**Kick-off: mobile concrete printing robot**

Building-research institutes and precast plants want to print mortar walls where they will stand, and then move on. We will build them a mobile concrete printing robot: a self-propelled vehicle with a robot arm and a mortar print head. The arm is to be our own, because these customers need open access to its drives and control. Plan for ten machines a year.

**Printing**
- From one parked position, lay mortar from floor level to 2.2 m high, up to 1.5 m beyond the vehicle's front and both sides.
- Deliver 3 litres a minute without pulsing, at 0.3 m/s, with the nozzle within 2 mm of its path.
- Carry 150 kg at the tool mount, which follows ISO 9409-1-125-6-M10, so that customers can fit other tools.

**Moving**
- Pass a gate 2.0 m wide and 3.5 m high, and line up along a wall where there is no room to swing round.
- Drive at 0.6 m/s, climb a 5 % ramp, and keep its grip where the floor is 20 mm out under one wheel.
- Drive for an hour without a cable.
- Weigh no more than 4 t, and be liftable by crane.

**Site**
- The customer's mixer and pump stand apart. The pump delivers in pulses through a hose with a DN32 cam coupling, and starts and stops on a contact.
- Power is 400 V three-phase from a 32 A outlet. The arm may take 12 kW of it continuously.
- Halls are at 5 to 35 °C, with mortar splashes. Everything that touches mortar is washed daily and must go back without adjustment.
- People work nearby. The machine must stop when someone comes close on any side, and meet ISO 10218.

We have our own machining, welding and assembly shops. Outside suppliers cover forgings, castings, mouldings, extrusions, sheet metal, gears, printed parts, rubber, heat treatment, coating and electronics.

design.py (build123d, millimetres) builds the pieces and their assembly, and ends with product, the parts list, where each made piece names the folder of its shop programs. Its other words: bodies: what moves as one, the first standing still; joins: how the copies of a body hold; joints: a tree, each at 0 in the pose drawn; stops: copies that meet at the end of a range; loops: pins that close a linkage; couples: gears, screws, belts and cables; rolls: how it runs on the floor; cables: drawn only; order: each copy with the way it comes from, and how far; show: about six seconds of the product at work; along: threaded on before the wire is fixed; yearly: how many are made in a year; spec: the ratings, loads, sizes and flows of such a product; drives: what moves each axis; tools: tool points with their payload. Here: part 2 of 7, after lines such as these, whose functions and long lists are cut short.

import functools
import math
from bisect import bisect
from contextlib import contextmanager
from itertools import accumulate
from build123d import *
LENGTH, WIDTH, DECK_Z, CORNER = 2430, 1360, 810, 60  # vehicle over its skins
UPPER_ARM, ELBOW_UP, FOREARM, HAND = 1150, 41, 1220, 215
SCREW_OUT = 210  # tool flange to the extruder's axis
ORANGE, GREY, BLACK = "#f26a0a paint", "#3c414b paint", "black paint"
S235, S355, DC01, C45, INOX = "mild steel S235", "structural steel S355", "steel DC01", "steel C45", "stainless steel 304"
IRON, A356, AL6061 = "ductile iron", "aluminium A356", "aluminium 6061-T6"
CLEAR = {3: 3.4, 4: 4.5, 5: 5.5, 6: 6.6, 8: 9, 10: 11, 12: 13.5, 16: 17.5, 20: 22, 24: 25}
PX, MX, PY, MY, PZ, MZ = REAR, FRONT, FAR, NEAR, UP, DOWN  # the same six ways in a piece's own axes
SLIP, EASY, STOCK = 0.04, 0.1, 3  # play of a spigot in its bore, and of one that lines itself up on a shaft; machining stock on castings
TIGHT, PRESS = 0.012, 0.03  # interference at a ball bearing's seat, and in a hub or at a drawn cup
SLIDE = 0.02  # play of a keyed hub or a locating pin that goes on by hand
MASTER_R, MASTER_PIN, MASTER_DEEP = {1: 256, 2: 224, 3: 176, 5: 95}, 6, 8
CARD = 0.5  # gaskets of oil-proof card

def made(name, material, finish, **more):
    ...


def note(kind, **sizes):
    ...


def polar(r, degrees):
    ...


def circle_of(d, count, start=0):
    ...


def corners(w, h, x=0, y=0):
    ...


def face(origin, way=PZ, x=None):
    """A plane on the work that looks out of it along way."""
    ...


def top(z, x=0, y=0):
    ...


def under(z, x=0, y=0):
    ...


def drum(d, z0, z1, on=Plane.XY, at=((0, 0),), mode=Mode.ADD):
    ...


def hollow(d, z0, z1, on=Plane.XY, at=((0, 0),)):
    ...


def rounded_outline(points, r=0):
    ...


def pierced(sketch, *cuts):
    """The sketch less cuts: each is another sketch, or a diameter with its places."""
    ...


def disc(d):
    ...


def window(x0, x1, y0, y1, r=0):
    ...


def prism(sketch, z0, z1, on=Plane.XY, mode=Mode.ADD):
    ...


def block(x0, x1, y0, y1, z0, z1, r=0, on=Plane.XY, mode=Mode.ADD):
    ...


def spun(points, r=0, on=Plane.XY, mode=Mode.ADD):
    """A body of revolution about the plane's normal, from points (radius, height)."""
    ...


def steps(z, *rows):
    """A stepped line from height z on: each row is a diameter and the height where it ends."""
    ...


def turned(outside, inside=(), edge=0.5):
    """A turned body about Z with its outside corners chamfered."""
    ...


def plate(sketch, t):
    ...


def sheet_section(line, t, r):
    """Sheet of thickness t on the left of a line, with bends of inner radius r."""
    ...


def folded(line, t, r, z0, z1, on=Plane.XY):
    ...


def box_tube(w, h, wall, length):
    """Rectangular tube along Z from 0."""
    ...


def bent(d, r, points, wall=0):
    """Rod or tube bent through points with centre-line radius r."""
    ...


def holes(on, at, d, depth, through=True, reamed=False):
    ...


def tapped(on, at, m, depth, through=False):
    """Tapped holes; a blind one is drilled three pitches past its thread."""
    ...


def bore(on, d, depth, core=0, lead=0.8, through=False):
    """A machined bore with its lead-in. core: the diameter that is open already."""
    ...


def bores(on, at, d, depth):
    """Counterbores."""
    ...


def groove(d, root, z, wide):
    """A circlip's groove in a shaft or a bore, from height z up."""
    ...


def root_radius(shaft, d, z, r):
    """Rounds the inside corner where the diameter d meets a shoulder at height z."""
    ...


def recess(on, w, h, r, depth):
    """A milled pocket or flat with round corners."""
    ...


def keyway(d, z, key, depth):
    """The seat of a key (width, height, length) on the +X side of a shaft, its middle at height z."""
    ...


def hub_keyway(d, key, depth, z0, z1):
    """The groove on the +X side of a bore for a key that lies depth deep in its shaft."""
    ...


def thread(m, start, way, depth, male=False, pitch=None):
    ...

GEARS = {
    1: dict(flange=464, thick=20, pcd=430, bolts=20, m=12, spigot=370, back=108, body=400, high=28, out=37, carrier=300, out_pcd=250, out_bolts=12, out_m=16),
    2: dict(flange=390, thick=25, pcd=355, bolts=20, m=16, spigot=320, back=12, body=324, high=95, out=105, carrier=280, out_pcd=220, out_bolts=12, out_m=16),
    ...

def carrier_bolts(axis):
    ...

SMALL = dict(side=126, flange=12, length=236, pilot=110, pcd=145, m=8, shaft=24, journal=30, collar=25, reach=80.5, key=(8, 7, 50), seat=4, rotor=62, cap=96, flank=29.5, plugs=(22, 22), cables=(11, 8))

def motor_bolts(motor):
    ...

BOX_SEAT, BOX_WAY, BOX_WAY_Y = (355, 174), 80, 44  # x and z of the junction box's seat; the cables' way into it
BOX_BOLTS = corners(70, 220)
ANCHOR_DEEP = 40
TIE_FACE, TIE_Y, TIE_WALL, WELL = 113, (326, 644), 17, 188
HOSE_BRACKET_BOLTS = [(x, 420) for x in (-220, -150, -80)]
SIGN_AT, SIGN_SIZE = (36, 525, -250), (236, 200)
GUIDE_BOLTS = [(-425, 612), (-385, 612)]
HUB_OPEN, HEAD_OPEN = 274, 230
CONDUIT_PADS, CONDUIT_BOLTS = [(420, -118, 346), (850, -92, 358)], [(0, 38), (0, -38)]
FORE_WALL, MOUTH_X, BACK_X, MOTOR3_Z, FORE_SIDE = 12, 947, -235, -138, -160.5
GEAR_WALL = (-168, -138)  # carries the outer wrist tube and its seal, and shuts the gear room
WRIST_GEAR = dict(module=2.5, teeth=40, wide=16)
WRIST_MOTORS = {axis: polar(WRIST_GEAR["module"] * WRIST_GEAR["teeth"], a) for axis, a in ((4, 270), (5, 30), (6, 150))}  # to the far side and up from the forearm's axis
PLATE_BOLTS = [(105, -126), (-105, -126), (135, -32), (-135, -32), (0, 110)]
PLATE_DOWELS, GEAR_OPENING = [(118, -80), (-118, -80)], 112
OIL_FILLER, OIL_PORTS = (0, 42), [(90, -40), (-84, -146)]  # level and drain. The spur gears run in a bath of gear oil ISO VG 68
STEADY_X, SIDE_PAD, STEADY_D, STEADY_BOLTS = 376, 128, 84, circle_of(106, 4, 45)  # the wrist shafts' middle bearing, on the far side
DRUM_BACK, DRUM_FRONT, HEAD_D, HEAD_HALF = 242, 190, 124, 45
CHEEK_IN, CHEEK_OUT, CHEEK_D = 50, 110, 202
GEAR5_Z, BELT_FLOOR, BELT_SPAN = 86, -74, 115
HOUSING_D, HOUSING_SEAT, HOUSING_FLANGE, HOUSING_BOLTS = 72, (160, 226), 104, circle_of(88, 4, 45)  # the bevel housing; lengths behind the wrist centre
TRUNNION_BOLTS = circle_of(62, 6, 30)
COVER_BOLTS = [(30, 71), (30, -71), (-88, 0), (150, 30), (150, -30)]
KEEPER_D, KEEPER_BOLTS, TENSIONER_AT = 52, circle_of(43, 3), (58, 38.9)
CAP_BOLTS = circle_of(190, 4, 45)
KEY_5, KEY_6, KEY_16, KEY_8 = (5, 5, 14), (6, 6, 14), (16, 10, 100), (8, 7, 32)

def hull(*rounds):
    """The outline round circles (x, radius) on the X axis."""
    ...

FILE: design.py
@made("Belt cover", "PA12", ORANGE)
def make_belt_cover():
    with BuildPart() as cover:
        prism(hull((-78, 30), (0, 84), (BELT_SPAN + 2, 53)), 0, 10)
        fillet(cover.edges().group_by(Axis.Z)[-1], 5)
        block(122, 148, -26, 26, 9, 13, 12)  # the zero mark's boss
        hollow(13, 11, 13, at=[(135, 12), (135, -12)])
        prism(hull((0, 58), (BELT_SPAN, 28)), 0, 6, mode=Mode.SUBTRACT)
        hollow(CLEAR[5], 0, 10, at=COVER_BOLTS)
        hollow(10.5, 4, 13, at=COVER_BOLTS)
    return cover.part


def lid(d, high, bolts, m):
    with BuildPart() as cap:
        turned([(d / 2, 0), (d / 2, 4), (d / 2 - 14, 4), (d / 2 - 22, high)])
        holes(top(4), bolts, CLEAR[m], 4)
    return cap.part


@made("Wrist cap", AL6061, ORANGE)
def make_wrist_cap():
    return lid(CHEEK_D, 8, CAP_BOLTS, 5)


@made("Trunnion", C45, "bright steel")
def make_trunnion():
    """Carries the near cheek, and the first bevel shaft of A6 inside. z is the distance from the wrist centre."""
    with BuildPart() as trunnion:
        turned(steps(41, (44 - SLIP, HEAD_HALF), (80 + TIGHT, 72), (88, 76)), steps(41, (30, 47), (35 - TIGHT, -BELT_FLOOR), (KEEPER_D + 1, 76)))
        holes(top(76), TRUNNION_BOLTS, CLEAR[6], 76 - HEAD_HALF)
        tapped(top(-BELT_FLOOR), KEEPER_BOLTS, 4, 8)
    return trunnion.part


@made("Bearing keeper", S235, "zinc steel")
def make_bearing_keeper():
    """Holds a bevel shaft's bearings in against the thrust of its teeth."""
    with BuildPart() as keeper:
        plate(pierced(disc(KEEPER_D), (30, [(0, 0)]), (CLEAR[4], KEEPER_BOLTS)), 2)
    return keeper.part


PULLEY_Z = (78, 106)


@made("Bevel shaft", C45, "bright steel")
def make_bevel_shaft():
    with BuildPart() as shaft:
        turned(steps(20, (14 + PRESS, 40), (17 + TIGHT, 57), (21, 64), (17 + TIGHT, PULLEY_Z[0]), (15 - SLIP, PULLEY_Z[1] - 0.5)), edge=0.3)
        tapped(top(PULLEY_Z[1] - 0.5), [(0, 0)], 5, 11)
        keyway(14, 30, KEY_5, 3)
        keyway(15, 92, KEY_5, 3)
    return shaft.part


TOOL_PCD, TOOL_PILOT, TOOL_FLANGE = 125, 80, 16  # ISO 9409-1-125-6-M10
TOOL_BOLTS, TOOL_DOWEL = circle_of(TOOL_PCD, 6, 30), [(TOOL_PCD / 2, 0)]


@made("Tool flange", C45, "blackened steel")
def make_tool_flange():
    with BuildPart() as flange:
        turned(steps(-4, (160, TOOL_FLANGE)), steps(-4, (GEARS[6]["carrier"], 0), (50, TOOL_FLANGE - 7), (TOOL_PILOT, TOOL_FLANGE)), 0.8)
        holes(top(TOOL_FLANGE), carrier_bolts(6), CLEAR[8], TOOL_FLANGE)
        bores(top(TOOL_FLANGE), carrier_bolts(6), 15, 9)
        tapped(top(TOOL_FLANGE), TOOL_BOLTS, 10, TOOL_FLANGE + 4, through=True)
        holes(top(TOOL_FLANGE), TOOL_DOWEL, 10, TOOL_FLANGE + 4, reamed=True)
        holes(face((-80, 0, TOOL_FLANGE / 2), MX), [(0, 0)], MASTER_PIN, MASTER_DEEP, through=False, reamed=True)
    return flange.part


# The driving bevels of A5 and A6 sit on two short stubs, which the wrist itself carries and locates. Z is the distance behind the wrist centre.
# Each mesh has its own shims and is set on the bench. The long shafts drive the stubs through sliding couplings, which take up the forearm's growth with heat.
STUB_START, STUB_END, STUB_KEY, STUB_TAIL = {5: 44, 6: 24}, 186, {5: 58, 6: 33}, {5: 40, 6: 18}
STUB_BEARINGS, STUB_THRUST, MESH_SHIM = (71, 131), 147, 1  # where the two 61907 and the 61804 begin
SLIDE_KEY, SLIDE_KEY_Z = {5: (6, 6, 20), 6: (5, 5, 20)}, 174
SHAFT_BEVEL_SEAT = 15  # where the shaft bevel's end screw bears
COUPLINGS = {5: (54, 160, 236), 6: (30, 162, 210)}  # outside diameter and ends
# The three concentric shafts, along the forearm: diameter, bore, ends, keys, and the seats along it. The tubes are ground true to their bores.
# Their plain lengths are h6, on which the needles and lips run. The inner one whirls first, at 5900 rpm, and turns at 4400 at most.
NEEDLE, SEAL_RING, CUP_TIGHT, CUP_STOCK = 20, 4, 0.02, 0.5  # widths of the needle bearings and of the lip rings that keep the oil between the shafts; the cups' seats are N6
CUPS, CUP_DEPTHS = {4: 42, 5: 26}, {4: (140, 200), 5: (154, 154)}  # in the outer and the middle shaft: the seats' shoulders, from the rear and the front end
SHAFTS = {
    4: dict(d=50, bore=39, ends=(-191, 925), keys=(-183, 908), rows=[(50 + TIGHT, GEAR_WALL[1]), (50, STEADY_X - 10), (50 + TIGHT, STEADY_X + 10), (50, 885), (50 + TIGHT, 925)]),
    5: dict(d=35, bore=23, ends=(-211, 1006), keys=(-203, 995), rows=[(35 + TIGHT, -195), (35, 984), (35 + TIGHT, 1006)]),
    6: dict(d=20, bore=10, ends=(BACK_X - CARD - 9, 1031), keys=(-223, 1020), rows=[(20 + TIGHT, -215), (20, 1010), (20 + TIGHT, 1031)]),
}
SHAFT_KEY_DEPTH, FRONT_KEY, COUPLING_KEY_DEPTH = 2, {4: KEY_6, 5: KEY_6, 6: KEY_5}, {4: 2, 5: 2, 6: 2.5}
GEAR_BORES = {axis: s["d"] + TIGHT - PRESS for axis, s in SHAFTS.items()}  # the gears and couplings are warmed to go on


def shaft_bores(axis):
    """The steps of a shaft's bore: from each end an easy way in, then the seat of a drawn cup, with its shoulder."""
    s = SHAFTS[axis]
    if axis not in CUPS:
        return [(s["bore"], s["ends"][1])]
    rear, front, way_in, seat = s["ends"][0] + CUP_DEPTHS[axis][0], s["ends"][1] - CUP_DEPTHS[axis][1], CUPS[axis] + 0.2, CUPS[axis] - CUP_TIGHT
    return [(way_in, rear - NEEDLE - SEAL_RING - 1), (seat, rear), (s["bore"], front), (seat, front + NEEDLE + 1), (way_in, s["ends"][1])]


def wrist_shaft(axis):
    s = SHAFTS[axis]
    with BuildPart() as shaft:
        spun([*steps(s["ends"][0], *s["rows"]), *steps(s["ends"][0], *shaft_bores(axis))[::-1]])
        for end, deep, look, inward in zip(s["ends"], CUP_DEPTHS.get(axis, ()), (under, top), (1, -1)):  # the drill's cone behind each shoulder
            r = (CUPS[axis] - CUP_STOCK) / 2
            spun([(0, 0), (r, 0), (0, -0.6 * r)], on=look(end + inward * deep), mode=Mode.SUBTRACT)
        keyway(s["d"], s["keys"][0], KEY_6, SHAFT_KEY_DEPTH)
        keyway(s["d"], s["keys"][1], FRONT_KEY[axis], COUPLING_KEY_DEPTH[axis])
    return shaft.part


@made("Bevel housing", C45, "bright steel")
def make_bevel_housing():
    """Holds two ball bearings close behind the driving bevels. The shim under its flange sets the mesh of A5."""
    (front, rear), flange = STUB_BEARINGS, HOUSING_SEAT[1] + MESH_SHIM
    with BuildPart() as housing:
        turned(steps(front, (63, HOUSING_SEAT[0] + 2), (HOUSING_D - 0.02, flange), (HOUSING_FLANGE, flange + 8)), steps(front, (55 - TIGHT, front + 10), (51, rear), (55 - TIGHT, rear + 11), (58, flange + 8)))
        holes(top(flange + 8), HOUSING_BOLTS, CLEAR[6], 8)
    return housing.part


@made("Housing shim", INOX, "stainless steel")
def make_housing_shim():
    """A pack of leaves, chosen at assembly; drawn as one"""
    with BuildPart() as shim:
        plate(pierced(disc(HOUSING_FLANGE), (HOUSING_D + 0.5, [(0, 0)]), (CLEAR[6], HOUSING_BOLTS)), MESH_SHIM)
    return shim.part


def stub_keyways(axis):
    keyway(SHAFTS[axis]["d"], STUB_KEY[axis], KEY_6, SHAFT_KEY_DEPTH)
    keyway(STUB_TAIL[axis], SLIDE_KEY_Z, SLIDE_KEY[axis], COUPLING_KEY_DEPTH[axis])


@made("Middle stub", "alloy steel 42CrMo4", "bright steel")
def make_middle_stub():
    """Carries the tube bevel, and inside it the inner stub's needle bearing and its locating ball bearing."""
    start = STUB_START[5]
    with BuildPart() as stub:
        turned(steps(start, (35 + TIGHT, STUB_BEARINGS[1] + 10), (STUB_TAIL[5] - SLIP, STUB_END)), steps(start, (CUPS[5] - CUP_TIGHT, start + NEEDLE), (24, STUB_THRUST - MESH_SHIM), (32 - TIGHT, STUB_END)), 0.3)
        groove(35 + TIGHT, 33, STUB_BEARINGS[0] - 1.6, 1.6)
        groove(32 - TIGHT, 33.7, STUB_THRUST + 7 + MESH_SHIM, 1.3)
        stub_keyways(5)
    return stub.part


@made("Inner stub", "case-hardening steel 16MnCr5", "bright steel")
def make_inner_stub():
    """Carries the shaft bevel; hardened where the needles run. The shims on both sides of its ball bearing set the mesh of A6."""
    with BuildPart() as stub:
        turned(steps(STUB_START[6], (20 + TIGHT, STUB_THRUST - 6), (23, STUB_THRUST), (20 + TIGHT, COUPLINGS[6][1] - 3), (STUB_TAIL[6] - SLIP, STUB_END)), edge=0.3)
        groove(20 + TIGHT, 19, STUB_THRUST + 7, 1.3)
        stub_keyways(6)
        tapped(under(STUB_START[6]), [(0, 0)], 5, 10)
    return stub.part


def sliding_coupling(axis, *between):
    """Tight on its long shaft, up to a shoulder; the stub slides in it along a key, in grease."""
    (d, start, end), seat = COUPLINGS[axis], FOREARM - SHAFTS[axis]["ends"][1]
    with BuildPart() as sleeve:
        turned(steps(start, (d, end)), steps(start, (STUB_TAIL[axis], STUB_END + 3), *[(bore_, seat) for bore_ in between], (GEAR_BORES[axis], end)), 0.8)
        hub_keyway(max(STUB_TAIL[axis], SHAFTS[axis]["d"]), SLIDE_KEY[axis], COUPLING_KEY_DEPTH[axis], start, end)
    return sleeve.part


@made("Middle coupling", C45, "bright steel")
def make_middle_coupling():
    return sliding_coupling(5, 33)


@made("Inner coupling", C45, "bright steel")
def make_inner_coupling():
    return sliding_coupling(6)


@made("Outer shaft", "hardened shaft steel", "bright steel")
def make_outer_shaft():
    return wrist_shaft(4)


@made("Middle shaft", "hardened shaft steel", "bright steel")
def make_middle_shaft():
    return wrist_shaft(5)


@made("Inner shaft", "hardened shaft steel", "bright steel")
def make_inner_shaft():
    return wrist_shaft(6)


BACKLASH = 0.15


def involute_teeth(module, teeth):
    pitch = module * teeth / 2
    base, tip, root = pitch * math.cos(math.radians(20)), pitch + module, pitch - 1.25 * module
    roll = lambda r: math.sqrt(max(r * r / base**2 - 1, 0)) - math.acos(min(base / r, 1))
    half = lambda r: math.degrees((math.pi * module / 2 - BACKLASH) / (2 * pitch) + roll(pitch) - roll(r))
    with BuildSketch() as wheel:
        with BuildLine():
            for a in (360 * k / teeth for k in range(teeth)):
                ThreePointArc(*[polar(r, a - half(r)) for r in (root, pitch, tip)])
                Line(polar(tip, a - half(tip)), polar(tip, a + half(tip)))
                ThreePointArc(*[polar(r, a + half(r)) for r in (tip, pitch, root)])
                Line(polar(root, a + half(root)), polar(root, a + 360 / teeth - half(root)))
        make_face()
    return wheel.sketch


def spur_gear(d, key, depth):
    m, z, wide = WRIST_GEAR.values()
    with BuildPart() as gear:
        turned(steps(0, (m * (z + 2), wide)), steps(0, (d, wide)))
        prism(involute_teeth(m, z), 0, wide, mode=Mode.INTERSECT)
        hub_keyway(d, key, depth, 0, wide)
    return gear.part


@made("Motor pinion", "case-hardening steel 16MnCr5", "bright steel")
def make_motor_pinion():
    """Slides onto the motor's key, and the end screw clamps it together with its spacers: no pressing force passes the motor's bearings."""
    return spur_gear(SMALL["shaft"] + SLIDE, SMALL["key"], SMALL["seat"])


GEAR_STEP = SHAFTS[4]["keys"][0] - SHAFTS[5]["keys"][0]


@made("Pinion spacer", C45, "bright steel")
def make_pinion_spacer():
    """Two of them and the pinion fill a motor's shaft from its collar to its end washer, in the order that the axis needs."""
    with BuildPart() as spacer:
        turned(steps(0, (38, GEAR_STEP)), steps(0, (SMALL["shaft"] + SLIP, GEAR_STEP)))
        hub_keyway(SMALL["shaft"], SMALL["key"], SMALL["seat"], 0, GEAR_STEP)
    return spacer.part


@made("Outer gear", "case-hardening steel 16MnCr5", "bright steel")
def make_outer_gear():
    return spur_gear(GEAR_BORES[4], KEY_6, SHAFT_KEY_DEPTH)


@made("Middle gear", "case-hardening steel 16MnCr5", "bright steel")
def make_middle_gear():
    return spur_gear(GEAR_BORES[5], KEY_6, SHAFT_KEY_DEPTH)


@made("Inner gear", "case-hardening steel 16MnCr5", "bright steel")
def make_inner_gear():
    return spur_gear(GEAR_BORES[6], KEY_6, SHAFT_KEY_DEPTH)


MOTOR_PLATE = 20


def motor_plate_outline():
    return rounded_outline([(-157, 131), (-157, -110), (-90, -176), (90, -176), (157, -110), (157, 131)], 44)


@made("Motor plate", AL6061, ORANGE)
def make_motor_plate():
    """A dowel and a diamond pin hold the gears' centre distances."""
    with BuildPart() as seat:
        plate(motor_plate_outline(), MOTOR_PLATE)
        holes(top(MOTOR_PLATE), PLATE_BOLTS, CLEAR[8], MOTOR_PLATE)
        holes(top(MOTOR_PLATE), PLATE_DOWELS, 8, MOTOR_PLATE, reamed=True)
        tapped(top(MOTOR_PLATE), [OIL_FILLER, *OIL_PORTS], 12, MOTOR_PLATE, through=True)
        for x, y in WRIST_MOTORS.values():
            bore(top(MOTOR_PLATE, x, y), SMALL["pilot"], MOTOR_PLATE, through=True)
            tapped(top(MOTOR_PLATE, x, y), motor_bolts(SMALL), SMALL["m"], MOTOR_PLATE, through=True)
        bore(under(0), 37 - TIGHT, 9)
        bore(under(9), 32, 2, lead=0)
    return seat.part


@made("Plate gasket", "card", "#8a9a7a plastic")
def make_plate_gasket():
    with BuildPart() as gasket:
        plate(pierced(motor_plate_outline(), (GEAR_OPENING, [(0, 0), *WRIST_MOTORS.values()]), (CLEAR[8], PLATE_BOLTS + PLATE_DOWELS), (CLEAR[12], OIL_PORTS)), CARD)
    return gasket.part


@made("Motor gasket", "card", "#8a9a7a plastic")
def make_motor_gasket():
    with BuildPart() as gasket:
        plate(pierced(rounded_outline(corners(SMALL["side"], SMALL["side"]), 10), (SMALL["pilot"] + 0.5, [(0, 0)]), (CLEAR[8], motor_bolts(SMALL))), CARD)
    return gasket.part


# ============================================================ arm: covers, pins and brackets
GROMMET = 76  # the harnesses pass both covers on the joints' axes


def sheet_lid(mouth):
    with BuildPart() as cover:
        with BuildSketch() as outline:
            Circle(mouth / 2 + 20)
            Circle(GROMMET / 2, mode=Mode.SUBTRACT)
            with Locations(circle_of(mouth + 22, 6)):
                Circle(CLEAR[6] / 2, mode=Mode.SUBTRACT)
        plate(outline.sketch, 3)
    return cover.part


@made("Shoulder cover", S235, ORANGE)
def make_shoulder_cover():
    return sheet_lid(HUB_OPEN)


@made("Elbow cover", S235, ORANGE)
def make_elbow_cover():
    return sheet_lid(HEAD_OPEN)


EYE, CLEVIS = 20, 36  # half widths of the balancer's eye and clevis
ANCHOR_HEAD = 48


@made("Anchor pin", "alloy steel 42CrMo4", "bright steel")
def make_anchor_pin():
    with BuildPart() as pin:
        turned(steps(-ANCHOR_DEEP, (35 - SLIP, 2 * EYE + 0.2), (48, ANCHOR_HEAD)), steps(-ANCHOR_DEEP, (CLEAR[12], ANCHOR_HEAD)), 0.8)
    return pin.part


@made("Rod pin", "alloy steel 42CrMo4", "bright steel")
def make_rod_pin():
    with BuildPart() as pin:
        turned(steps(-CLEVIS - 5, (35 - SLIP, CLEVIS), (46, CLEVIS + 6)), edge=0.8)
        groove(35 - SLIP, 33, -CLEVIS - 1.6, 1.6)
    return pin.part


@made("Sign", "aluminium 5052-H32", "white paint")
def make_sign():
    with BuildPart() as sign:
        plate(rounded_outline(corners(*SIGN_SIZE), 3), 1.5)
    return sign.part


GUIDE_OUT = 290  # the cable guide stands out this far from the column's tail
HOLDER_EARS = [(604, -84), (604, -128)]


@made("Cable guide", S235, BLACK)
def make_cable_guide():
    """X and Y as on the column, Z toward the far side from the tail's face."""
    with BuildPart() as guide:
        folded([(-365, 0), (-462, 0), (-462, GUIDE_OUT)][::-1], 5, 5, 574, 634, face((0, 0, 0), PY, PX))
        hollow(CLEAR[8], -6, 1, at=GUIDE_BOLTS)
        hollow(CLEAR[5], -470, -450, face((0, 0, 0), PX, PY), HOLDER_EARS)
        block(618, 640, -GUIDE_OUT - 5, 56 - GUIDE_OUT, -470, -450, 3, face((0, 0, 0), PX, PY), Mode.SUBTRACT)  # it ends in a lower tab with an eye
        hollow(26, -470, -450, face((0, 0, 0), PX, PY), [(596, 26 - GUIDE_OUT)])
        for k in range(4):
            block(584, 624, -78 - 44 * k, -46 - 44 * k, -470, -450, 4, face((0, 0, 0), PX, PY), Mode.SUBTRACT)
    return guide.part


HOSE_SHELF, HOSE_SHELF_T, HOSE_OUT, HOSE_CLAMPS_X = 392, 6, 340, (70, -200)  # its upper face and thickness; the hose's Z; its two clamps


@made("Hose bracket", S235, BLACK)
def make_hose_bracket():
    """Carries the mortar hose on the column's far side, below the balancer. Axes as on the column"""
    shelf, (front, back), edge = face((0, HOSE_SHELF, 0), PY, PX), HOSE_CLAMPS_X, HOSE_OUT + 54
    outline = [(back - 40, 0), (back - 40, edge), (front + 24, edge), (front + 24, HOSE_OUT - 54), (-60, TIE_FACE + 30), (-60, 0)]
    with BuildPart() as bracket:
        folded([(HOSE_SHELF + 50, TIE_FACE), (HOSE_SHELF - HOSE_SHELF_T, TIE_FACE), (HOSE_SHELF - HOSE_SHELF_T, edge)][::-1], HOSE_SHELF_T, HOSE_SHELF_T, back - 40, front + 24, face((0, 0, 0), PX, PY))
        prism(pierced(rounded_outline([(x, -z) for x, z in outline], 10), window(back + 10, -100, 60 - HOSE_OUT, -TIE_FACE - 50, 20)), -10, 60, shelf, Mode.INTERSECT)
        hollow(CLEAR[8], TIE_FACE - 1, TIE_FACE + HOSE_SHELF_T + 1, at=HOSE_BRACKET_BOLTS)
        hollow(CLEAR[6], -HOSE_SHELF_T, 0, shelf, [(x + u, v - HOSE_OUT) for x in HOSE_CLAMPS_X for u, v in CONDUIT_BOLTS])
    return bracket.part


# The junction box has a room for the two power strips, and behind a wall one for the resolver board, into which the resolver cables plug.
BOX, BOX_WALL_Y, BOARD_AT, GLAND_Z = (160, 380, 110), 92, (0, 140, 30), 50
BOX_GLANDS = [(0, 40), (140, 32)]  # Y and thread

BLOCK_Y, BLOCK_Z, BLOCK_POSTS = (-50, -132), 14, [(69, 0), (-69, 0)]
BOARD_POSTS, LID_SCREWS = corners(64, 104), corners(BOX[0] - 18, BOX[1] - 18) + [(s * (BOX[0] / 2 - 9), y) for s in (1, -1) for y in (-91, 62)]
LID_EARTH = -91  # the stud under the lid
LID_FOAM, LID_GAP = 4, 2.7  # closed-cell EPDM, squeezed by a third


@made("Junction box", "PA12", "black plastic")
def make_junction_box():
    w, d, h = BOX
    with BuildPart() as box:
        block(-w / 2, w / 2, -d / 2, d / 2, 0, h, 12)
        block(-w / 2 + 4, w / 2 - 4, -d / 2 + 4, d / 2 - 4, 4, h, 8, mode=Mode.SUBTRACT)
        drum(16, 4, h, at=LID_SCREWS)
        block(-w, w, -d, d, h - LID_GAP, h, mode=Mode.SUBTRACT)
        drum(8, h - LID_GAP, h, at=LID_SCREWS)  # the lid bears on these
        board, strips = Plane(Pos(*BOARD_AT) * Rot(0, 0, -90)), [p for y in BLOCK_Y for p in shifted(BLOCK_POSTS, 0, y)]
        block(4 - w / 2, w / 2 - 4, BOX_WALL_Y - 1.5, BOX_WALL_Y + 1.5, 4, h - 6)
        block(-36, 36, BOX_WALL_Y - 2, BOX_WALL_Y + 2, 66, h, mode=Mode.SUBTRACT)  # the resolver cables cross here
        drum(9, 4 - BOARD_AT[2], 0, board, BOARD_POSTS)
        drum(10, 4, BLOCK_Z, at=strips)
        hollow(3.2, BLOCK_Z - 11, BLOCK_Z, at=strips)
        hollow(3.2, h - 14, h, at=LID_SCREWS)
        hollow(2.3, -10, 0, board, BOARD_POSTS)
        hollow(CLEAR[6], 0, 4, at=BOX_BOLTS)
        hollow(BOX_WAY, 0, 4, at=[(0, BOX_WAY_Y)])
        for y, m in BOX_GLANDS:
            hollow(m + 0.5, w / 2 - 6, w / 2 + 1, face((0, 0, 0), PX, PY), [(y, GLAND_Z)])
    return box.part


@made("Junction lid", DC01, BLACK)
def make_junction_lid():
    w, d, _ = BOX
    with BuildPart() as cover:
        plate(pierced(rounded_outline(corners(w, d), 12), (4.5, LID_SCREWS)), 2)
    return cover.part


@made("Junction gasket", "foam", "black rubber")
def make_junction_gasket():
    w, d, _ = BOX
    with BuildPart() as gasket:
        plate(pierced(rounded_outline(corners(w, d), 12), pierced(rounded_outline(corners(w - 10, d - 10), 34), (16, LID_SCREWS[4:])), (8.4, LID_SCREWS)), LID_FOAM)
    return gasket.part


def bare_board(w, h, posts):
    with BuildPart() as board:
        prism(pierced(rounded_outline(corners(w, h)), (3.2, posts)), 0, 1.6)
    return board.part


RESOLVER_BOARD, RELAY_BOARD = (76, 116), (130, 90)
RELAY_POSTS = corners(118, 78)
RESOLVER_SOCKETS = [(x, y) for y in (27.3, 0, -27.3) for x in (22, 32)]


@made("Resolver board", "FR4", "green plastic")
def make_resolver_board():
    return bare_board(*RESOLVER_BOARD, BOARD_POSTS)


@made("Relay board", "FR4", "green plastic")
def make_relay_board():
    return bare_board(*RELAY_BOARD, RELAY_POSTS)


# ============================================================ extruder, from the tool flange's face; round pieces hang from the lid along Z
BRACKET_HALF, BACK_PLATE, BACK_TOP = 135, 15, 88
LID_Y, LID = -100, 12  # upper face and thickness of the carrier plate
GUSSET_Z, RIM = 116, 20
GASKET, GASKET_GAP = 5, 3.4  # closed-cell EPDM, squeezed by a third when the barrel meets the lid
BARREL_D, BARREL, CONE, HOPPER_WALL = 246, 230, 173, 2
OUTLET_D, OUTLET_BORE, OUTLET, NOZZLE_THREAD = 54, 42, 150, 52
RIM_BOLTS, GEARMOTOR_BOLTS = circle_of(226, 4, 45), circle_of(115, 4, 45)
GEARMOTOR_PILOT = 95  # IEC 60072 flange FT115 (B14): spigot 95, four M8 on 115
RIM_DOWELS = circle_of(226, 2)  # they centre the hopper on the auger's bearings after each wash
SENSOR_BOLTS = [(-165, 20), (-165, 60)]  # on the lid, from the screw's axis
SENSOR_BOX, SENSOR_BOX_BOLTS, SENSOR_WAY = (-134, -48), [(0, 44), (0, -44)], (-180, -30)
MAST_BOLTS = [(-74, 0), (-14, 0)]
INLET_D, INLET_DROP, INLET_OUT = 38, 50, 172
PROBE_AT, BREATHER_AT = (-76, 55), (-92, 20)
OVERFLOW_DROP, PROBE = 78, 130  # the overflow lies below the inlet
LINER_D, LINER = 46, OUTLET - 6
LINER_KEY, LINER_KEY_Z, LINER_KEY_IN = (6, 6, 70), -55, 1.4  # welded into the outlet tube's wall, it stands so far into the liner
BARREL_TOP = -LID  # heights from the lid's upper face
CONE_TOP = BARREL_TOP - BARREL
OUTLET_TOP = CONE_TOP - CONE
FLIGHT_D, FLIGHT_CORE, FLIGHT_PITCH, FLIGHT_WIDE, FLIGHT = 40, 22, 36, 4, 180
FLIGHT_TRIM = 24  # both ends of the flight are milled back on this diameter, where they would run out to a feather edge
SOCKET_END, CROSS_PIN_Z = -132, -116
SOCKET_D, AUGER_BAR = 24, 26  # the auger shaft's driven end, three times as thick as its cross pin, and the bright bar that it is turned on
AUGER_SPIGOT, WELD_BEVEL = 20, 4  # the bar is bevelled, and butt welded to the auger's core all round, down to its spigot


@made("Back plate", INOX, "brushed stainless steel")
def make_back_plate():
    with BuildPart() as back:
        plate(pierced(window(-BRACKET_HALF, BRACKET_HALF, LID_Y, BACK_TOP, 2), (CLEAR[10], TOOL_BOLTS), (50.3, [(0, 0)])), BACK_PLATE)
        holes(top(BACK_PLATE), TOOL_DOWEL, 10, BACK_PLATE, reamed=True)
        tapped(face((0, BACK_TOP, BACK_PLATE / 2), PY, PX), MAST_BOLTS, 8, 14)
    return back.part


@made("Centring ring", INOX, "stainless steel")
def make_centring_ring():
    with BuildPart() as ring:
        turned(steps(-7, (TOOL_PILOT - SLIP, 0), (50, 10)), steps(-7, (36, 10)))
    return ring.part


@made("Hopper lid", INOX, "brushed stainless steel")
def make_hopper_lid():
    with BuildPart() as carrier:
        outline = window(-SCREW_OUT, 0, -BRACKET_HALF, BRACKET_HALF) + disc(2 * BRACKET_HALF)
        plate(pierced(outline, (GEARMOTOR_PILOT - STOCK, [(0, 0)]), (22, [SENSOR_WAY])), LID)
        bore(top(LID), GEARMOTOR_PILOT + SLIP, LID, GEARMOTOR_PILOT - STOCK, through=True)
        holes(top(LID), RIM_DOWELS, 6, LID, reamed=True)
        holes(top(LID), GEARMOTOR_BOLTS, CLEAR[8], LID)
        holes(top(LID), RIM_BOLTS, CLEAR[6], LID)
        tapped(top(LID), SENSOR_BOLTS, 6, LID, through=True)
        tapped(top(LID), [PROBE_AT, BREATHER_AT], 12, LID, through=True)
        tapped(top(LID, *SENSOR_BOX), SENSOR_BOX_BOLTS, 6, LID, through=True)
    return carrier.part


@made("Gusset", INOX, "brushed stainless steel")
def make_gusset():
    with BuildPart() as gusset:
        eye = hull((0, 32), (62, 25)).moved(Pos(86, -38) * Rot(0, 0, -24))
        plate(pierced(rounded_outline([(BACK_PLATE, LID_Y), (250, LID_Y), (250, LID_Y + 6), (62, 68), (BACK_PLATE, 84)]), eye), 8)
    return gusset.part


@made("Hopper gasket", "foam", "black rubber")
def make_hopper_gasket():
    with BuildPart() as gasket:
        plate(pierced(disc(BARREL_D - 2 * HOPPER_WALL - 0.4), (206, [(0, 0)]), (CLEAR[6], RIM_BOLTS + RIM_DOWELS)), GASKET)
    return gasket.part


@made("Hopper rim", INOX, "stainless steel")
def make_hopper_rim():
    with BuildPart() as rim:
        plate(pierced(disc(BARREL_D - 2 * HOPPER_WALL - 0.4), (206, [(0, 0)])), RIM)
        tapped(top(RIM), RIM_BOLTS, 6, 12)
        holes(top(RIM), RIM_DOWELS, 6.05, 11, through=False, reamed=True)
    return rim.part


@made("Hopper barrel", INOX, "polished stainless steel")
def make_hopper_barrel():
    with BuildPart() as barrel:
        drum(BARREL_D, 0, BARREL)
        hollow(BARREL_D - 2 * HOPPER_WALL, 0, BARREL)
        holes(face((BARREL_D / 2, 0, BARREL - INLET_DROP), PX), [(0, 0)], INLET_D + 0.1, 6)
        holes(face((0, -BARREL_D / 2, BARREL - OVERFLOW_DROP), MY), [(0, 0)], INLET_D + 0.1, 6)
    return barrel.part


CONE_LINE, CONE_BEND = [(OUTLET_D / 2 + 0.05, 0), (OUTLET_D / 2 + 4.5, 0), (BARREL_D / 2 - HOPPER_WALL, CONE)], 5  # its inside


@made("Hopper cone", INOX, "polished stainless steel")
def make_hopper_cone():
    with BuildPart() as cone:
        revolve(Plane.XZ * sheet_section(CONE_LINE[::-1], HOPPER_WALL, CONE_BEND), Axis.Z)
    return cone.part


@made("Outlet tube", INOX, "polished stainless steel", threads=[thread(NOZZLE_THREAD, (0, 0, -OUTLET), PZ, 14, True, 1.5)])
def make_outlet_tube():
    with BuildPart() as tube:
        turned(steps(-OUTLET, (NOZZLE_THREAD, 18 - OUTLET), (OUTLET_D, 0)), steps(-OUTLET, (LINER_D + SLIP, LINER - OUTLET), (OUTLET_BORE, 0)), 0.4)
        keyway(OUTLET_D, LINER_KEY_Z, LINER_KEY, 5)
        note("threaded", d=NOZZLE_THREAD, pitch=1.5, z0=-OUTLET, z1=14 - OUTLET, male=True)
    return tube.part


@made("Outlet liner", "HDPE", "white plastic")
def make_outlet_liner():
    """The auger's lower bearing, and a wearing part: a key keeps it from turning, and the nozzle holds it in."""
    with BuildPart() as liner:
        turned(steps(0, (LINER_D, LINER)), steps(0, (FLIGHT_D + 0.5, LINER)), 0.5)
        keyway(LINER_D, OUTLET + LINER_KEY_Z + 9, (LINER_KEY[0], 0, LINER_KEY[2] + 22), LINER_KEY_IN + 0.1)  # open at the top
    return liner.part


@made("Nozzle", INOX, "stainless steel", threads=[thread(NOZZLE_THREAD, (0, 0, 13), MZ, 10, False, 1.5)])
def make_nozzle():
    with BuildPart() as nozzle:
        turned(steps(-58, (40, -6), (60, 13)), [(12.5, -58), (12.5, -14), (OUTLET_BORE / 2, 0), (NOZZLE_THREAD / 2, 0), (NOZZLE_THREAD / 2, 13)], 0.8)
        for side in (PX, MX):  # spanner flats, 36 across
            recess(face((side[0] * 20, 0, -48), side, PZ), 36, 50, 12, 2)
        note("threaded", d=NOZZLE_THREAD, pitch=1.5, z0=13, z1=3, male=False)
    return nozzle.part


INLET_LINE = [(106, 0, 0), (INLET_OUT + 10, 0, 0), (INLET_OUT, 0, 245)]  # it leans little, so that its mouth passes the scraper and its coupling the lid as the hopper is let down


@made("Inlet pipe", INOX, "polished stainless steel")
def make_inlet_pipe():
    with BuildPart() as pipe:
        bent(INLET_D, 48, INLET_LINE, 3)
    return pipe.part


OVERFLOW_LINE = [(116, 0, 0), (200, 0, 0), (200, 0, -90)]


@made("Overflow pipe", INOX, "polished stainless steel")
def make_overflow_pipe():
    """Lets the mortar out if the pump runs on, so that the hopper never comes under pressure"""
    with BuildPart() as pipe:
        bent(INLET_D, 48, OVERFLOW_LINE, 3)
    return pipe.part


O_RING, O_RING_GAP = (128, 3), 2.4
SCREW_BEARING, SCREW_BEARING_Z = (6006, 30, 55, 13), (-70, -27)  # and where the two begin
THRUST_CLIP_Z = SCREW_BEARING_Z[1] + SCREW_BEARING[3] + 0.2  # this circlip takes the auger's upward thrust, so that the shaft's shoulder stays clear of the gearmotor


@made("Bearing block", INOX, "stainless steel")
def make_bearing_block():
    """Under the lid: two ball bearings between a shoulder and a circlip, two lip seals below them, and an O-ring round its screws"""
    with BuildPart() as housing:
        turned(steps(-90, (72, -LID - 10), (140, -LID - O_RING_GAP), (O_RING[0], -LID), (GEARMOTOR_PILOT - EASY, -LID + 6)), steps(-90, (36, -86), (47, SCREW_BEARING_Z[0]), (55 - TIGHT, -LID + 6)))
        groove(55 - TIGHT, 58, THRUST_CLIP_Z, 2.15)
        holes(top(-LID), GEARMOTOR_BOLTS, CLEAR[8], 10)
    return housing.part


@made("Drive shaft", INOX, "stainless steel")
def make_drive_shaft():
    with BuildPart() as shaft:
        turned(steps(SOCKET_END, (30 + TIGHT, SCREW_BEARING_Z[0] + SCREW_BEARING[3]), (36, SCREW_BEARING_Z[1]), (30 + TIGHT, -6), (24 - SLIP, 44)))
        keyway(24 - SLIP, 22, KEY_8, 4)
        holes(under(SOCKET_END), [(0, 0)], SOCKET_D, 34, through=False, reamed=True)
        holes(face((15, 0, CROSS_PIN_Z), PX), [(0, 0)], 8, 30, reamed=True)
    return shaft.part


AUGER_TOP, FLIGHT_END = SOCKET_END + 30, OUTLET_TOP - OUTLET + 6


@made("Auger shaft", INOX, "stainless steel")
def make_auger_shaft():
    length = AUGER_TOP - FLIGHT_END - FLIGHT + AUGER_SPIGOT
    foot = [*steps(0, (16 - SLIP, AUGER_SPIGOT)), (AUGER_BAR / 2 - WELD_BEVEL, AUGER_SPIGOT)]
    with BuildPart() as shaft:
        turned(foot + steps(AUGER_SPIGOT + WELD_BEVEL, (AUGER_BAR, length - 30), (SOCKET_D - SLIP, length)))
        holes(face((SOCKET_D / 2, 0, length + CROSS_PIN_Z - AUGER_TOP), PX), [(0, 0)], 8, SOCKET_D, reamed=True)
    return shaft.part


@made("Auger", INOX, "stainless steel")
def make_auger():
    """A right-hand flight from the lower end up: 28 cm3 a turn, 3.9 litres a minute at 140 rpm."""
    with BuildPart() as auger:
        drum(FLIGHT_D, 0, FLIGHT)
        gap = Plane.XZ * window(FLIGHT_CORE / 2, FLIGHT_D / 2 + 1, 0, FLIGHT_PITCH - FLIGHT_WIDE)
        turn = sweep(gap, Helix(FLIGHT_PITCH, FLIGHT_PITCH, FLIGHT_D / 2, mode=Mode.PRIVATE), is_frenet=True, mode=Mode.PRIVATE)
        for k in range(-2, FLIGHT // FLIGHT_PITCH):
            add(turn.moved(Pos(0, 0, k * FLIGHT_PITCH + FLIGHT_PITCH)), mode=Mode.SUBTRACT)
        holes(top(FLIGHT), [(0, 0)], 16, 22, through=False, reamed=True)
        for end, a in ((under(0), 0), (top(FLIGHT), 360 * FLIGHT_WIDE / FLIGHT_PITCH)):
            bores(end, [polar((FLIGHT_CORE + FLIGHT_TRIM - 1) / 2, a)], FLIGHT_TRIM, FLIGHT_WIDE)
    return auger.part


SCRAPER_LINE = [(AUGER_BAR / 2, 0, -150), (96, 0, -150), (96, 0, CONE_TOP - 22), (56, 0, CONE_TOP - 96), (AUGER_BAR / 2, 0, CONE_TOP - 96)]


@made("Scraper", INOX, "stainless steel")
def make_scraper():
    with BuildPart() as scraper:
        bent(8, 16, SCRAPER_LINE)
    return scraper.part


MAST_TIP, MAST_TILT, MAST_T, MAST_Z = (282, 358), 54, 12, 44  # under the clamp; the clamp's tilt; thickness; its middle toward the far side
CLAMP_HALF, CLAMP_BOLTS = 32, [(82, 0), (-82, 0)]
HOSE_D, CONDUIT_D, GRIP = 42, 34, 0.6  # a clamp is GRIP narrower than its hose
CLAMP_WAYS = [(-48, HOSE_D), (4, CONDUIT_D), (48, CONDUIT_D)]


@made("Mast", S355, BLACK)
def make_mast():
    x, y = MAST_TIP
    seat = Vector(polar(20, -MAST_TILT))
    with BuildPart() as mast:
        plate(rounded_outline([(-20, BACK_TOP + 8), (24, BACK_TOP + 8), (156, 292), (x + seat.X, y + seat.Y), (x - seat.X, y - seat.Y), (132, 324)]), MAST_T)
    return mast.part


@made("Mast foot", S235, BLACK)
def make_mast_foot():
    with BuildPart() as foot:
        plate(pierced(window(-90, 2, -30, 30, 6), (CLEAR[8], MAST_BOLTS)), 8)
    return foot.part


@made("Clamp seat", S235, BLACK)
def make_clamp_seat():
    with BuildPart() as seat:
        plate(window(-96, 96, -24, 24, 6), 10)
        tapped(top(10), CLAMP_BOLTS, 8, 10, through=True)
    return seat.part


@made("Hose clamp", "PA12", "black plastic")
def make_hose_clamp():
    """One half; its split face is z = CLAMP_HALF."""
    with BuildPart() as half:
        block(-94, 94, -20, 20, 0, CLAMP_HALF, 8)
        for x, d in CLAMP_WAYS:
            hollow(d - GRIP, -21, 21, face((x, 0, CLAMP_HALF), PY, PX))
        hollow(CLEAR[8], 0, CLAMP_HALF, at=CLAMP_BOLTS)
    return half.part


HANGER_DROP, HANGER_X = 178, -146
CAMERA_TILT = 28


@made("Sensor hanger", INOX, "brushed stainless steel")
def make_sensor_hanger():
    """Hangs under the lid behind the hopper."""
    with BuildPart() as hanger:
        folded([(-182, -LID), (HANGER_X + 6, -LID), (HANGER_X + 6, -LID - HANGER_DROP), (-206, -LID - HANGER_DROP), (-206 - 52 * math.sin(math.radians(CAMERA_TILT)), -LID - HANGER_DROP + 52 * math.cos(math.radians(CAMERA_TILT)))][::-1], 3, 3, -76, 0, face((0, 0, 0), MY, PX))
        hollow(CLEAR[6], -LID - 4, -LID + 1, at=SENSOR_BOLTS)
        hollow(CLEAR[5], -LID - HANGER_DROP - 1, -LID - HANGER_DROP + 4, at=GAUGE_BOLTS)
        hollow(CLEAR[5], -4, 1, CAMERA_SEAT, CAMERA_BOLTS)
    return hanger.part


GAUGE_BOLTS, CAMERA_BOLTS = [(-172, 14), (-172, 62)], [(0, 14), (0, -14)]
_rise = Vector(-math.sin(math.radians(CAMERA_TILT)), 0, math.cos(math.radians(CAMERA_TILT)))
CAMERA_SEAT = Plane(Vector(-206, 38, -LID - HANGER_DROP) + _rise * 34, x_dir=_rise, z_dir=(-_rise.Z, 0, _rise.X))


# ============================================================ vehicle: chassis, all of it
SKIN, FLOOR_Z, FLOOR, DECK = 2, 90, 12, 10
HALF, SILL, ROOF = WIDTH / 2, FLOOR_Z + FLOOR, DECK_Z - DECK  # the room inside runs from SILL to ROOF
WHEEL_D, WHEEL_X, GIRDER_Y, GIRDER = 410, (305, 2000), 400, 15
AXLE_Z = WHEEL_D / 2
RAIL, END_RAIL, END_POST_Y = 40, 30, 585
FIT = 3  # end posts, hood rails and anchor posts stand back so far from their sheets; shim packs of 0 to 6, and slots, take up the weldments' error
BULKHEAD_X, PIVOT_X, PIVOT_Z, PIVOT_D = (42, 550, 1195, LENGTH - 52), (1825, 2160), 370, 25
SIDE_POST_X, SIDE_SCREW_Z = (560, 1740), 140
ROCK, ROCKER_HALF, ROCKER_TOP, BUFFER = 1.5, 138, 380, 30
UNIT_D, GEARMOTOR_PCD = 140, 125
UNIT_BOLTS, GEARMOTOR_TIES = circle_of(166, 6), circle_of(GEARMOTOR_PCD, 8, 22.5)
GEARMOTOR_PIN = (GEARMOTOR_PCD / 2, 0)  # the spigot centres the gearmotor and one diamond pin clocks it; the ties hold 1080 N m by friction, against a peak of 900
MOTOR_WAY, BUFFER_X = (150, 650), (-105, 105)  # the rear motors pass the girders here when the rocking axle is drawn out; its buffers stand on both sides
SKIN_SCREW_Z = (780, 635, 385, 150)
LIFT_X, LIFT_Z, LIFT_PLATE = 155, 740, (64, 190, 440, 760, 25)
SCANNER_BOLTS = [(84, 490), (84, 545), (124, 490), (124, 545)]
BUMPER_X, BUMPER_Y, BUMPER_BOLT_Z = (610, 1150, 1690, 2300), (-450, 0, 450), 67  # the screws lie below the safety edges
PEDESTAL_X, PEDESTAL_HALF, PEDESTAL_TOP, FORK_TUBE = (98, 1190), 636, 900, (140, 80, 5)
PEDESTAL_BARS, BAR_BOLTS = (-616, -340, 340, 616), (300, 650, 1000)
HOOD_HALF, HOOD_SCREW_X = 670, (1405, 1810, 2215)
TRAY_AT, TRAY_SIZE, TRAY = (1468, 0), (490, 700), 8
TRAY_BOLTS = corners(460, 670)
BATTERY_AT, BATTERY_BOLTS = (885, 0), corners(420, 680)
TRANSFORMER_AT, TRANSFORMER_BOLTS = (1735, 405), corners(260, 280)
RACK_X, RACK_POST_Y = 1930, 480
DECK_WAY, DECK_WAY_SIZE = (2260, -120), (100, 220)  # cables from the hood to the vehicle
JACK_X, JACK_Y, JACK_BOLT_Z, JACK_PLUG_Z, JACK_STROKE = 66, 500, (450, 520, 600, 670), 560, 150  # 88 of the stroke lift and level
OUTRIGGER_X, RACK = 176, 6
DECK_EARTHS = [(2290, -400), (1010, -480), (1250, 560)]
SPLASH_WAY = (470, 640)  # in each splash wall: distance from the vehicle's middle, and height
# The cables that pass the front pivot bulkhead: diameter, y and z.
LANES = {"charger": (12, -130, 690), "contactors": (8, -154, 680), "computers": (8, -178, 670), "tower": (7, -100, 560), "pendant": (6, -202, 680),
         "Arm computer-1": (6, -138, 570), "Arm drive-1": (6, -128, 548), "Arm drive-2": (6, -138, 526), "Inverter-1": (6, -114, 520),
         **{(what, s): (d, s * y, z) for s in (1, -1) for what, d, y, z in (("wheel", 24, 88, 605), ("jack", 9, 230, 690), ("jack bus", 5, 230, 666))}}
ANCHOR_POST, ANCHOR_Z, ANCHOR_BOLTS = (60, 30, 310), 1060, corners(36, 84)  # they take the pull of the pump's hose and of the site cable


def shifted(points, x, y):
    return [(a + x, b + y) for a, b in points]


def slots(m, at):
    """Screw holes that are long along X."""
    with BuildSketch() as long_holes:
        with Locations(list(at)):
            SlotCenterToCenter(2 * FIT, CLEAR[m])
    return long_holes.sketch


def plan(inset=0, ends=0):
    c, x0, x1, y = CORNER + inset * 0.6, inset + ends, LENGTH - inset - ends, HALF - inset
    return [(x0, y - c), (x0, c - y), (x0 + c, -y), (x1 - c, -y), (x1, c - y), (x1, y - c), (x1 - c, y), (x0 + c, y)]


@made("Floor", S355, GREY)
def make_floor():
    wells = [window(x - 225, x + 225, *sorted((s * (GIRDER_Y + 12), s * 720)), 12) for x in WHEEL_X for s in (1, -1)]
    wells += [window(WHEEL_X[1] - 150, WHEEL_X[1] + 150, *sorted((s * 280, s * 480)), 12) for s in (1, -1)]
    wells += [window(x - RAIL / 2, x + RAIL / 2, *sorted((s * (HALF - SKIN - RAIL), s * 720)), 2) for x in SIDE_POST_X for s in (1, -1)]  # the side posts stand in these
    rams = [window(x - 29, x + 29, y - 29, y + 29, 12) for x, y in corners(LENGTH - 2 * JACK_X, 2 * JACK_Y, LENGTH / 2)]
    drains = corners(LENGTH - 2 * (SKIN + FIT) - RAIL, 2 * END_POST_Y, LENGTH / 2)  # under the end posts
    with BuildPart() as floor:
        plate(pierced(rounded_outline(plan()), *wells, *rams, (16, drains)), FLOOR)
        tapped(top(FLOOR), shifted(TRAY_BOLTS, *TRAY_AT), 8, FLOOR, through=True)
        tapped(top(FLOOR), shifted(BATTERY_BOLTS, *BATTERY_AT), 10, FLOOR, through=True)
    return floor.part


LUG = 10


@made("Bumper lug", S355, GREY)
def make_bumper_lug():
    with BuildPart() as lug:
        plate(rounded_outline([(-45, FLOOR_Z), (-18, BUMPER_BOLT_Z - 11), (18, BUMPER_BOLT_Z - 11), (45, FLOOR_Z)]), LUG)
        tapped(top(LUG), [(0, BUMPER_BOLT_Z)], 6, LUG, through=True)
    return lug.part


@made("Deck", S355, GREY)
def make_deck():
    """A bead of sealant closes the joint to the skins."""
    with BuildPart() as deck:
        plate(pierced(rounded_outline(plan(SKIN, FIT)), (CLEAR[16], [(x, y) for x in BAR_BOLTS for y in PEDESTAL_BARS]), rounded_outline(corners(*DECK_WAY_SIZE, *DECK_WAY), 30)), DECK)
        tapped(top(DECK), shifted(TRANSFORMER_BOLTS, *TRANSFORMER_AT), 10, DECK, through=True)
        tapped(top(DECK), DECK_EARTHS, 6, DECK, through=True)
    return deck.part


@made("Girder", S355, GREY)
def make_girder():
    """X along the vehicle, Y up."""
    stop, jacks = ROCKER_TOP + BUFFER + GIRDER_Y * math.tan(math.radians(ROCK)), (JACK_X, LENGTH - JACK_X)
    with BuildPart() as girder:
        plate(pierced(window(BULKHEAD_X[0], BULKHEAD_X[-1] + 10, SILL, ROOF), (UNIT_D + 0.6, [(WHEEL_X[0], AXLE_Z)]),
                      (CLEAR[16], [(x, z) for x in jacks for z in JACK_BOLT_Z]), (22, [(x, JACK_PLUG_Z) for x in jacks]),
                      window(590, 1180, 60, 690, 30), window(1215, 1730, 160, 690, 30), window(PIVOT_X[0] + 14.5, PIVOT_X[1] + 0.5, 60, stop, 12),
                      window(WHEEL_X[1] - MOTOR_WAY[0] / 2, WHEEL_X[1] + MOTOR_WAY[0] / 2, 60, MOTOR_WAY[1], 30)), GIRDER)
        tapped(top(GIRDER, WHEEL_X[0], AXLE_Z), UNIT_BOLTS, 12, GIRDER, through=True)
    return girder.part


INSIDE = GIRDER_Y - GIRDER


@made("Bulkhead", S355, GREY)
def make_bulkhead():
    with BuildPart() as bulkhead:
        plate(pierced(window(-INSIDE, INSIDE, SILL, ROOF), window(-290, 290, 170, 720, 40)), 10)
    return bulkhead.part


@made("Pivot bulkhead", S355, GREY)
def make_pivot_bulkhead():
    with BuildPart() as bulkhead:
        plate(pierced(window(-INSIDE, INSIDE, SILL, ROOF), window(-300, -70, 460, 720, 40), window(70, 300, 460, 720, 40)), 15)
        holes(top(15), [(0, PIVOT_Z)], PIVOT_D, 15, reamed=True)
    return bulkhead.part


@made("Splash wall", DC01, GREY)
def make_splash_wall():
    """Shuts a wheel well off from the battery and the electrics. X outward, Y up."""
    with BuildPart() as wall:
        folded([(0, ROOF), (0, SILL), (20, SILL)], SKIN, SKIN, SKIN + RAIL - HALF, -GIRDER_Y, face((0, 0, 0), MX, PZ))
        hollow(20, 0, SKIN, at=[SPLASH_WAY])
    return wall.part


CURTAIN = 3


@made("Cable curtain", "rubber EPDM", "black rubber")
def make_cable_curtain():
    """Covers the windows between the rocking axle and the electrics; the cables pass it before they get their plugs."""
    with BuildPart() as curtain:
        plate(pierced(window(-320, 320, 440, 740, 10), *[(d, [(y, z)]) for d, y, z in LANES.values()]), CURTAIN)
    return curtain.part


@made("Anchor post", S235, GREY)
def make_anchor_post():
    w, t, high = ANCHOR_POST
    with BuildPart() as post:
        note("sawn", section={"type": "rect", "w": w, "h": t, "r": 0}, length=high)
        block(-w / 2, w / 2, -t / 2, t / 2, 0, high)
        tapped(face((0, -t / 2, ANCHOR_Z - DECK_Z), MY), ANCHOR_BOLTS, 8, 21)
    return post.part


@made("Side rail", S235, GREY)
def make_side_rail():
    with BuildPart() as rail:
        box_tube(RAIL, RAIL, 3, LENGTH - 2 * LIFT_PLATE[0])
    return rail.part


@made("End rail", S235, GREY)
def make_end_rail():
    with BuildPart() as rail:
        box_tube(RAIL, END_RAIL, 3, 2 * END_POST_Y - 60)
    return rail.part


@made("End post", S235, GREY)
def make_end_post():
    with BuildPart() as post:
        box_tube(RAIL, 60, 5, ROOF - SILL)
        tapped(face((-RAIL / 2, 0, 0), MX, PY), [(y, SILL - z) for y in (12, -12) for z in SKIN_SCREW_Z], 5, 5, through=True)
    return post.part


@made("Side post", S235, GREY)
def make_side_post():
    with BuildPart() as post:
        box_tube(RAIL, RAIL, 5, ROOF - RAIL - FLOOR_Z)
        tapped(face((-RAIL / 2, 0, SIDE_SCREW_Z - FLOOR_Z), MX), [(0, 0)], 5, 5, through=True)
    return post.part


@made("Lifting plate", S355, GREY)
def make_lifting_plate():
    x0, x1, z0, z1, t = LIFT_PLATE
    with BuildPart() as pad:
        plate(window(x0, x1, z0, z1, 3), t)
        tapped(top(t), [(LIFT_X, LIFT_Z - 8)], 20, t, through=True)
        tapped(top(t), SCANNER_BOLTS, 6, t, through=True)
    return pad.part


@made("Outrigger", S355, GREY)
def make_outrigger():
    """Leads a hoist ring's pull into the girder. X outward, Y up."""
    rail, pad = HALF - SKIN - RAIL, HALF - SKIN - LIFT_PLATE[4]
    with BuildPart() as outrigger:
        plate(rounded_outline([(GIRDER_Y, 600), (GIRDER_Y + 40, 600), (pad, 680), (pad, ROOF - RAIL), (rail, ROOF - RAIL), (rail, ROOF), (GIRDER_Y, ROOF)]), 10)
    return outrigger.part


@made("Hood rail", S235, GREY)
def make_hood_rail():
    with BuildPart() as rail:
        box_tube(RAIL, RAIL, 6, HOOD_SCREW_X[-1] - HOOD_SCREW_X[0] + 100)
        tapped(face((0, -RAIL / 2, 60), MY, PZ), [(x - HOOD_SCREW_X[0], 0) for x in HOOD_SCREW_X], 6, 6, through=True)
    return rail.part


def shim_pack(outline, m, at):
    """Leaves of 0.5 and 1, chosen once the sheet is measured, and stuck on; drawn as one"""
    with BuildPart() as shim:
        plate(pierced(outline, (CLEAR[m] + 1, at)), FIT)
    return shim.part


@made("Post shim", "aluminium 5052-H32", "aluminium")
def make_post_shim():
    return shim_pack(window(-22, 22, SILL + 2, ROOF, 2), 5, [(y, z) for y in (12, -12) for z in SKIN_SCREW_Z])


@made("Rail shim", "aluminium 5052-H32", "aluminium")
def make_rail_shim():
    return shim_pack(window(-40, 40, -14, 14, 2), 6, [(0, 0)])


@made("Anchor shim", "aluminium 5052-H32", "aluminium")
def make_anchor_shim():
    return shim_pack(window(-30, 30, -56, 56, 2), 8, ANCHOR_BOLTS)


RACK_BOLT_Z = (160, 480, 800)


@made("Rack post", S235, GREY)
def make_rack_post():
    with BuildPart() as post:
        box_tube(60, RAIL, 6, 850)
        tapped(face((30, 0, 0), PX, PY), [(0, z) for z in RACK_BOLT_Z], 6, 6, through=True)
    return post.part


# ------------------------------------------------------------ rocking rear axle
ROCKER_END, ROCKER_CHEEK = 20, 15
BUSH = 1.5  # flange of the plain bushes
PIVOT_SHIM = 2  # on both sides of both bulkheads: packs of 0 to 4 take up the weldment's error
PIVOT_TUBE = PIVOT_X[1] - PIVOT_X[0] - 15 - 2 * (BUSH + PIVOT_SHIM) - 1
PIVOT_SPAN = PIVOT_X[1] + 15 - PIVOT_X[0] + 2 * PIVOT_SHIM


@made("Rocker cheek", S355, GREY)
def make_rocker_cheek():
    y = GIRDER_Y - ROCKER_END
    with BuildPart() as cheek:
        plate(pierced(rounded_outline([(-y, 130), (y, 130), (y, 340), (60, 412), (-60, 412), (-y, 340)]), (50.4, [(0, PIVOT_Z)])), ROCKER_CHEEK)
    return cheek.part


@made("Rocker end", S355, GREY)
def make_rocker_end():
    with BuildPart() as end:
        plate(pierced(window(-ROCKER_HALF, ROCKER_HALF, 108, ROCKER_TOP, 6), (UNIT_D + 0.6, [(0, AXLE_Z)])), ROCKER_END)
        tapped(top(ROCKER_END, 0, AXLE_Z), UNIT_BOLTS, 12, ROCKER_END, through=True)
        tapped(face((0, ROCKER_TOP, ROCKER_END / 2), PY), [(x, 0) for x in BUFFER_X], 8, 20)
    return end.part


@made("Pivot tube", S355, GREY)
def make_pivot_tube():
    with BuildPart() as tube:
        turned(steps(0, (50, PIVOT_TUBE)), steps(0, (PIVOT_D + 3, 22), (26, PIVOT_TUBE - 22), (PIVOT_D + 3, PIVOT_TUBE)))
    return tube.part


@made("Pivot pin", "alloy steel 42CrMo4", "bright steel")
def make_pivot_pin():
    with BuildPart() as pin:
        turned(steps(-5, (PIVOT_D - SLIP, PIVOT_SPAN + 5)), edge=0.8)
        for z in (-1.3, PIVOT_SPAN):
            groove(PIVOT_D - SLIP, 23.9, z, 1.3)
    return pin.part


# ------------------------------------------------------------ wheel units, about Z, outward from the girder's face
WHEEL_MID, DISC_HALF, DISC, HUB_D = 154, 100, 14, 110
ROLLERS, ROLLER_R, ROLLER_HALF, ROLLER_PIN, ROLLER_CORE = 8, 163, 105, 20, 41
TAB, TAB_END, TAB_BEND, RELIEF = 50, 15, 12, 10  # width, metal round its hole, bend radius, and the slot beside it
TAB_SIDES = (ROLLER_R + TAB_END - TAB, ROLLER_R + TAB_END)
TAB_FOOT = (ROLLER_HALF * math.sqrt(2) - DISC_HALF)  # where a tab's face meets the disc's
TAB_HOLE = DISC_HALF * math.sqrt(2) - ROLLER_HALF  # from there to its hole
ROLLER_SHIM = 1  # at each end of a roller's pin: packs of 0 to 2 take up the error of the bent tabs
PIN_HALF = ROLLER_HALF - ROLLER_SHIM
CORE_HALF = PIN_HALF - BUSH - 0.3
JIG_HOLES = circle_of(180, 2)  # two bars through both discs clock them for welding
AXLE_END, AXLE_SEAT = 55, 60.04  # the bearings are warmed onto the seat, since their load runs round it
AXLE_COLLAR, NUP_CORNER, HUB_ROOT = (28, 40), 1.5, 4  # the collar's faces; the radii at its roots, under the corner of the NUP 212 and under the hub's chamfer
AXLE_KEY_Z = (-147, 140)  # in the gearmotor and in the wheel: 40 MPa on their flanks at the rated torque, 97 at the peak


@made("Bearing housing", C45, "blackened steel")
def make_bearing_housing():
    with BuildPart() as housing:
        turned(steps(-90, (UNIT_D, 0), (190, 14), (UNIT_D, 28)), steps(-90, (110 - TIGHT, -62), (100, 6), (110 - TIGHT, 28)), 0.8)
        holes(top(14), UNIT_BOLTS, CLEAR[12], 14)
        holes(top(28), GEARMOTOR_TIES, CLEAR[8], 118)
        holes(face((0, 0, -90), MZ, MY), [GEARMOTOR_PIN], 8, 13, through=False, reamed=True)
    return housing.part


@made("Axle", "alloy steel 42CrMo4", "bright steel")
def make_axle():
    """From bar that is sold quenched and tempered. The wheel's load bends it to and fro at each turn."""
    with BuildPart() as axle:
        turned(steps(-200, (AXLE_END - SLIP, -92), (AXLE_SEAT, AXLE_COLLAR[0]), (72, AXLE_COLLAR[1]), (AXLE_END - SLIP, 242)), edge=0.8)
        root_radius(axle, AXLE_SEAT, AXLE_COLLAR[0], NUP_CORNER)
        root_radius(axle, AXLE_END - SLIP, AXLE_COLLAR[1], HUB_ROOT)
        groove(AXLE_SEAT, 57, -86.15, 2.15)
        for z in AXLE_KEY_Z:
            keyway(AXLE_END - SLIP, z, KEY_16, 6)
        tapped(top(242), [(0, 0)], 16, 32)
    return axle.part


@made("Wheel hub", S355, GREY)
def make_wheel_hub():
    end, mouth = DISC_HALF + DISC, HUB_ROOT + 0.5
    with BuildPart() as hub:
        turned(steps(-end, (HUB_D, -DISC_HALF), (HUB_D + 10, DISC_HALF), (HUB_D, end)), [(AXLE_END / 2 + mouth, -end), *steps(mouth - end, (AXLE_END, end - 24), (84, end))], 0.8)
        hub_keyway(AXLE_END - SLIP, KEY_16, 6, -end, end - 24)
    return hub.part


@made("Hub washer", S235, "zinc steel")
def make_hub_washer():
    with BuildPart() as washer:
        plate(pierced(disc(80), (CLEAR[16], [(0, 0)])), 8)
    return washer.part


def disc_outline(hand):
    """The flat middle of a wheel disc, as far as its tabs' bends. A round relief ends beside each."""
    (inner, outer), root = TAB_SIDES, TAB_FOOT - TAB_BEND * math.tan(math.pi / 8)
    tooth = [(outer, 11), (outer, root), (inner, root), (inner, root - 4), (inner - RELIEF, root - 4)]
    round_about = lambda points: [(p.X, p.Y * hand) for k in range(ROLLERS) for p in (Vector(q).rotate(Axis.Z, 360 * k / ROLLERS) for q in points)]
    return pierced(rounded_outline(round_about(tooth)), (HUB_D + 0.4, [(0, 0)]), (16, JIG_HOLES), (RELIEF, round_about([(inner - RELIEF / 2, root - 4)])))
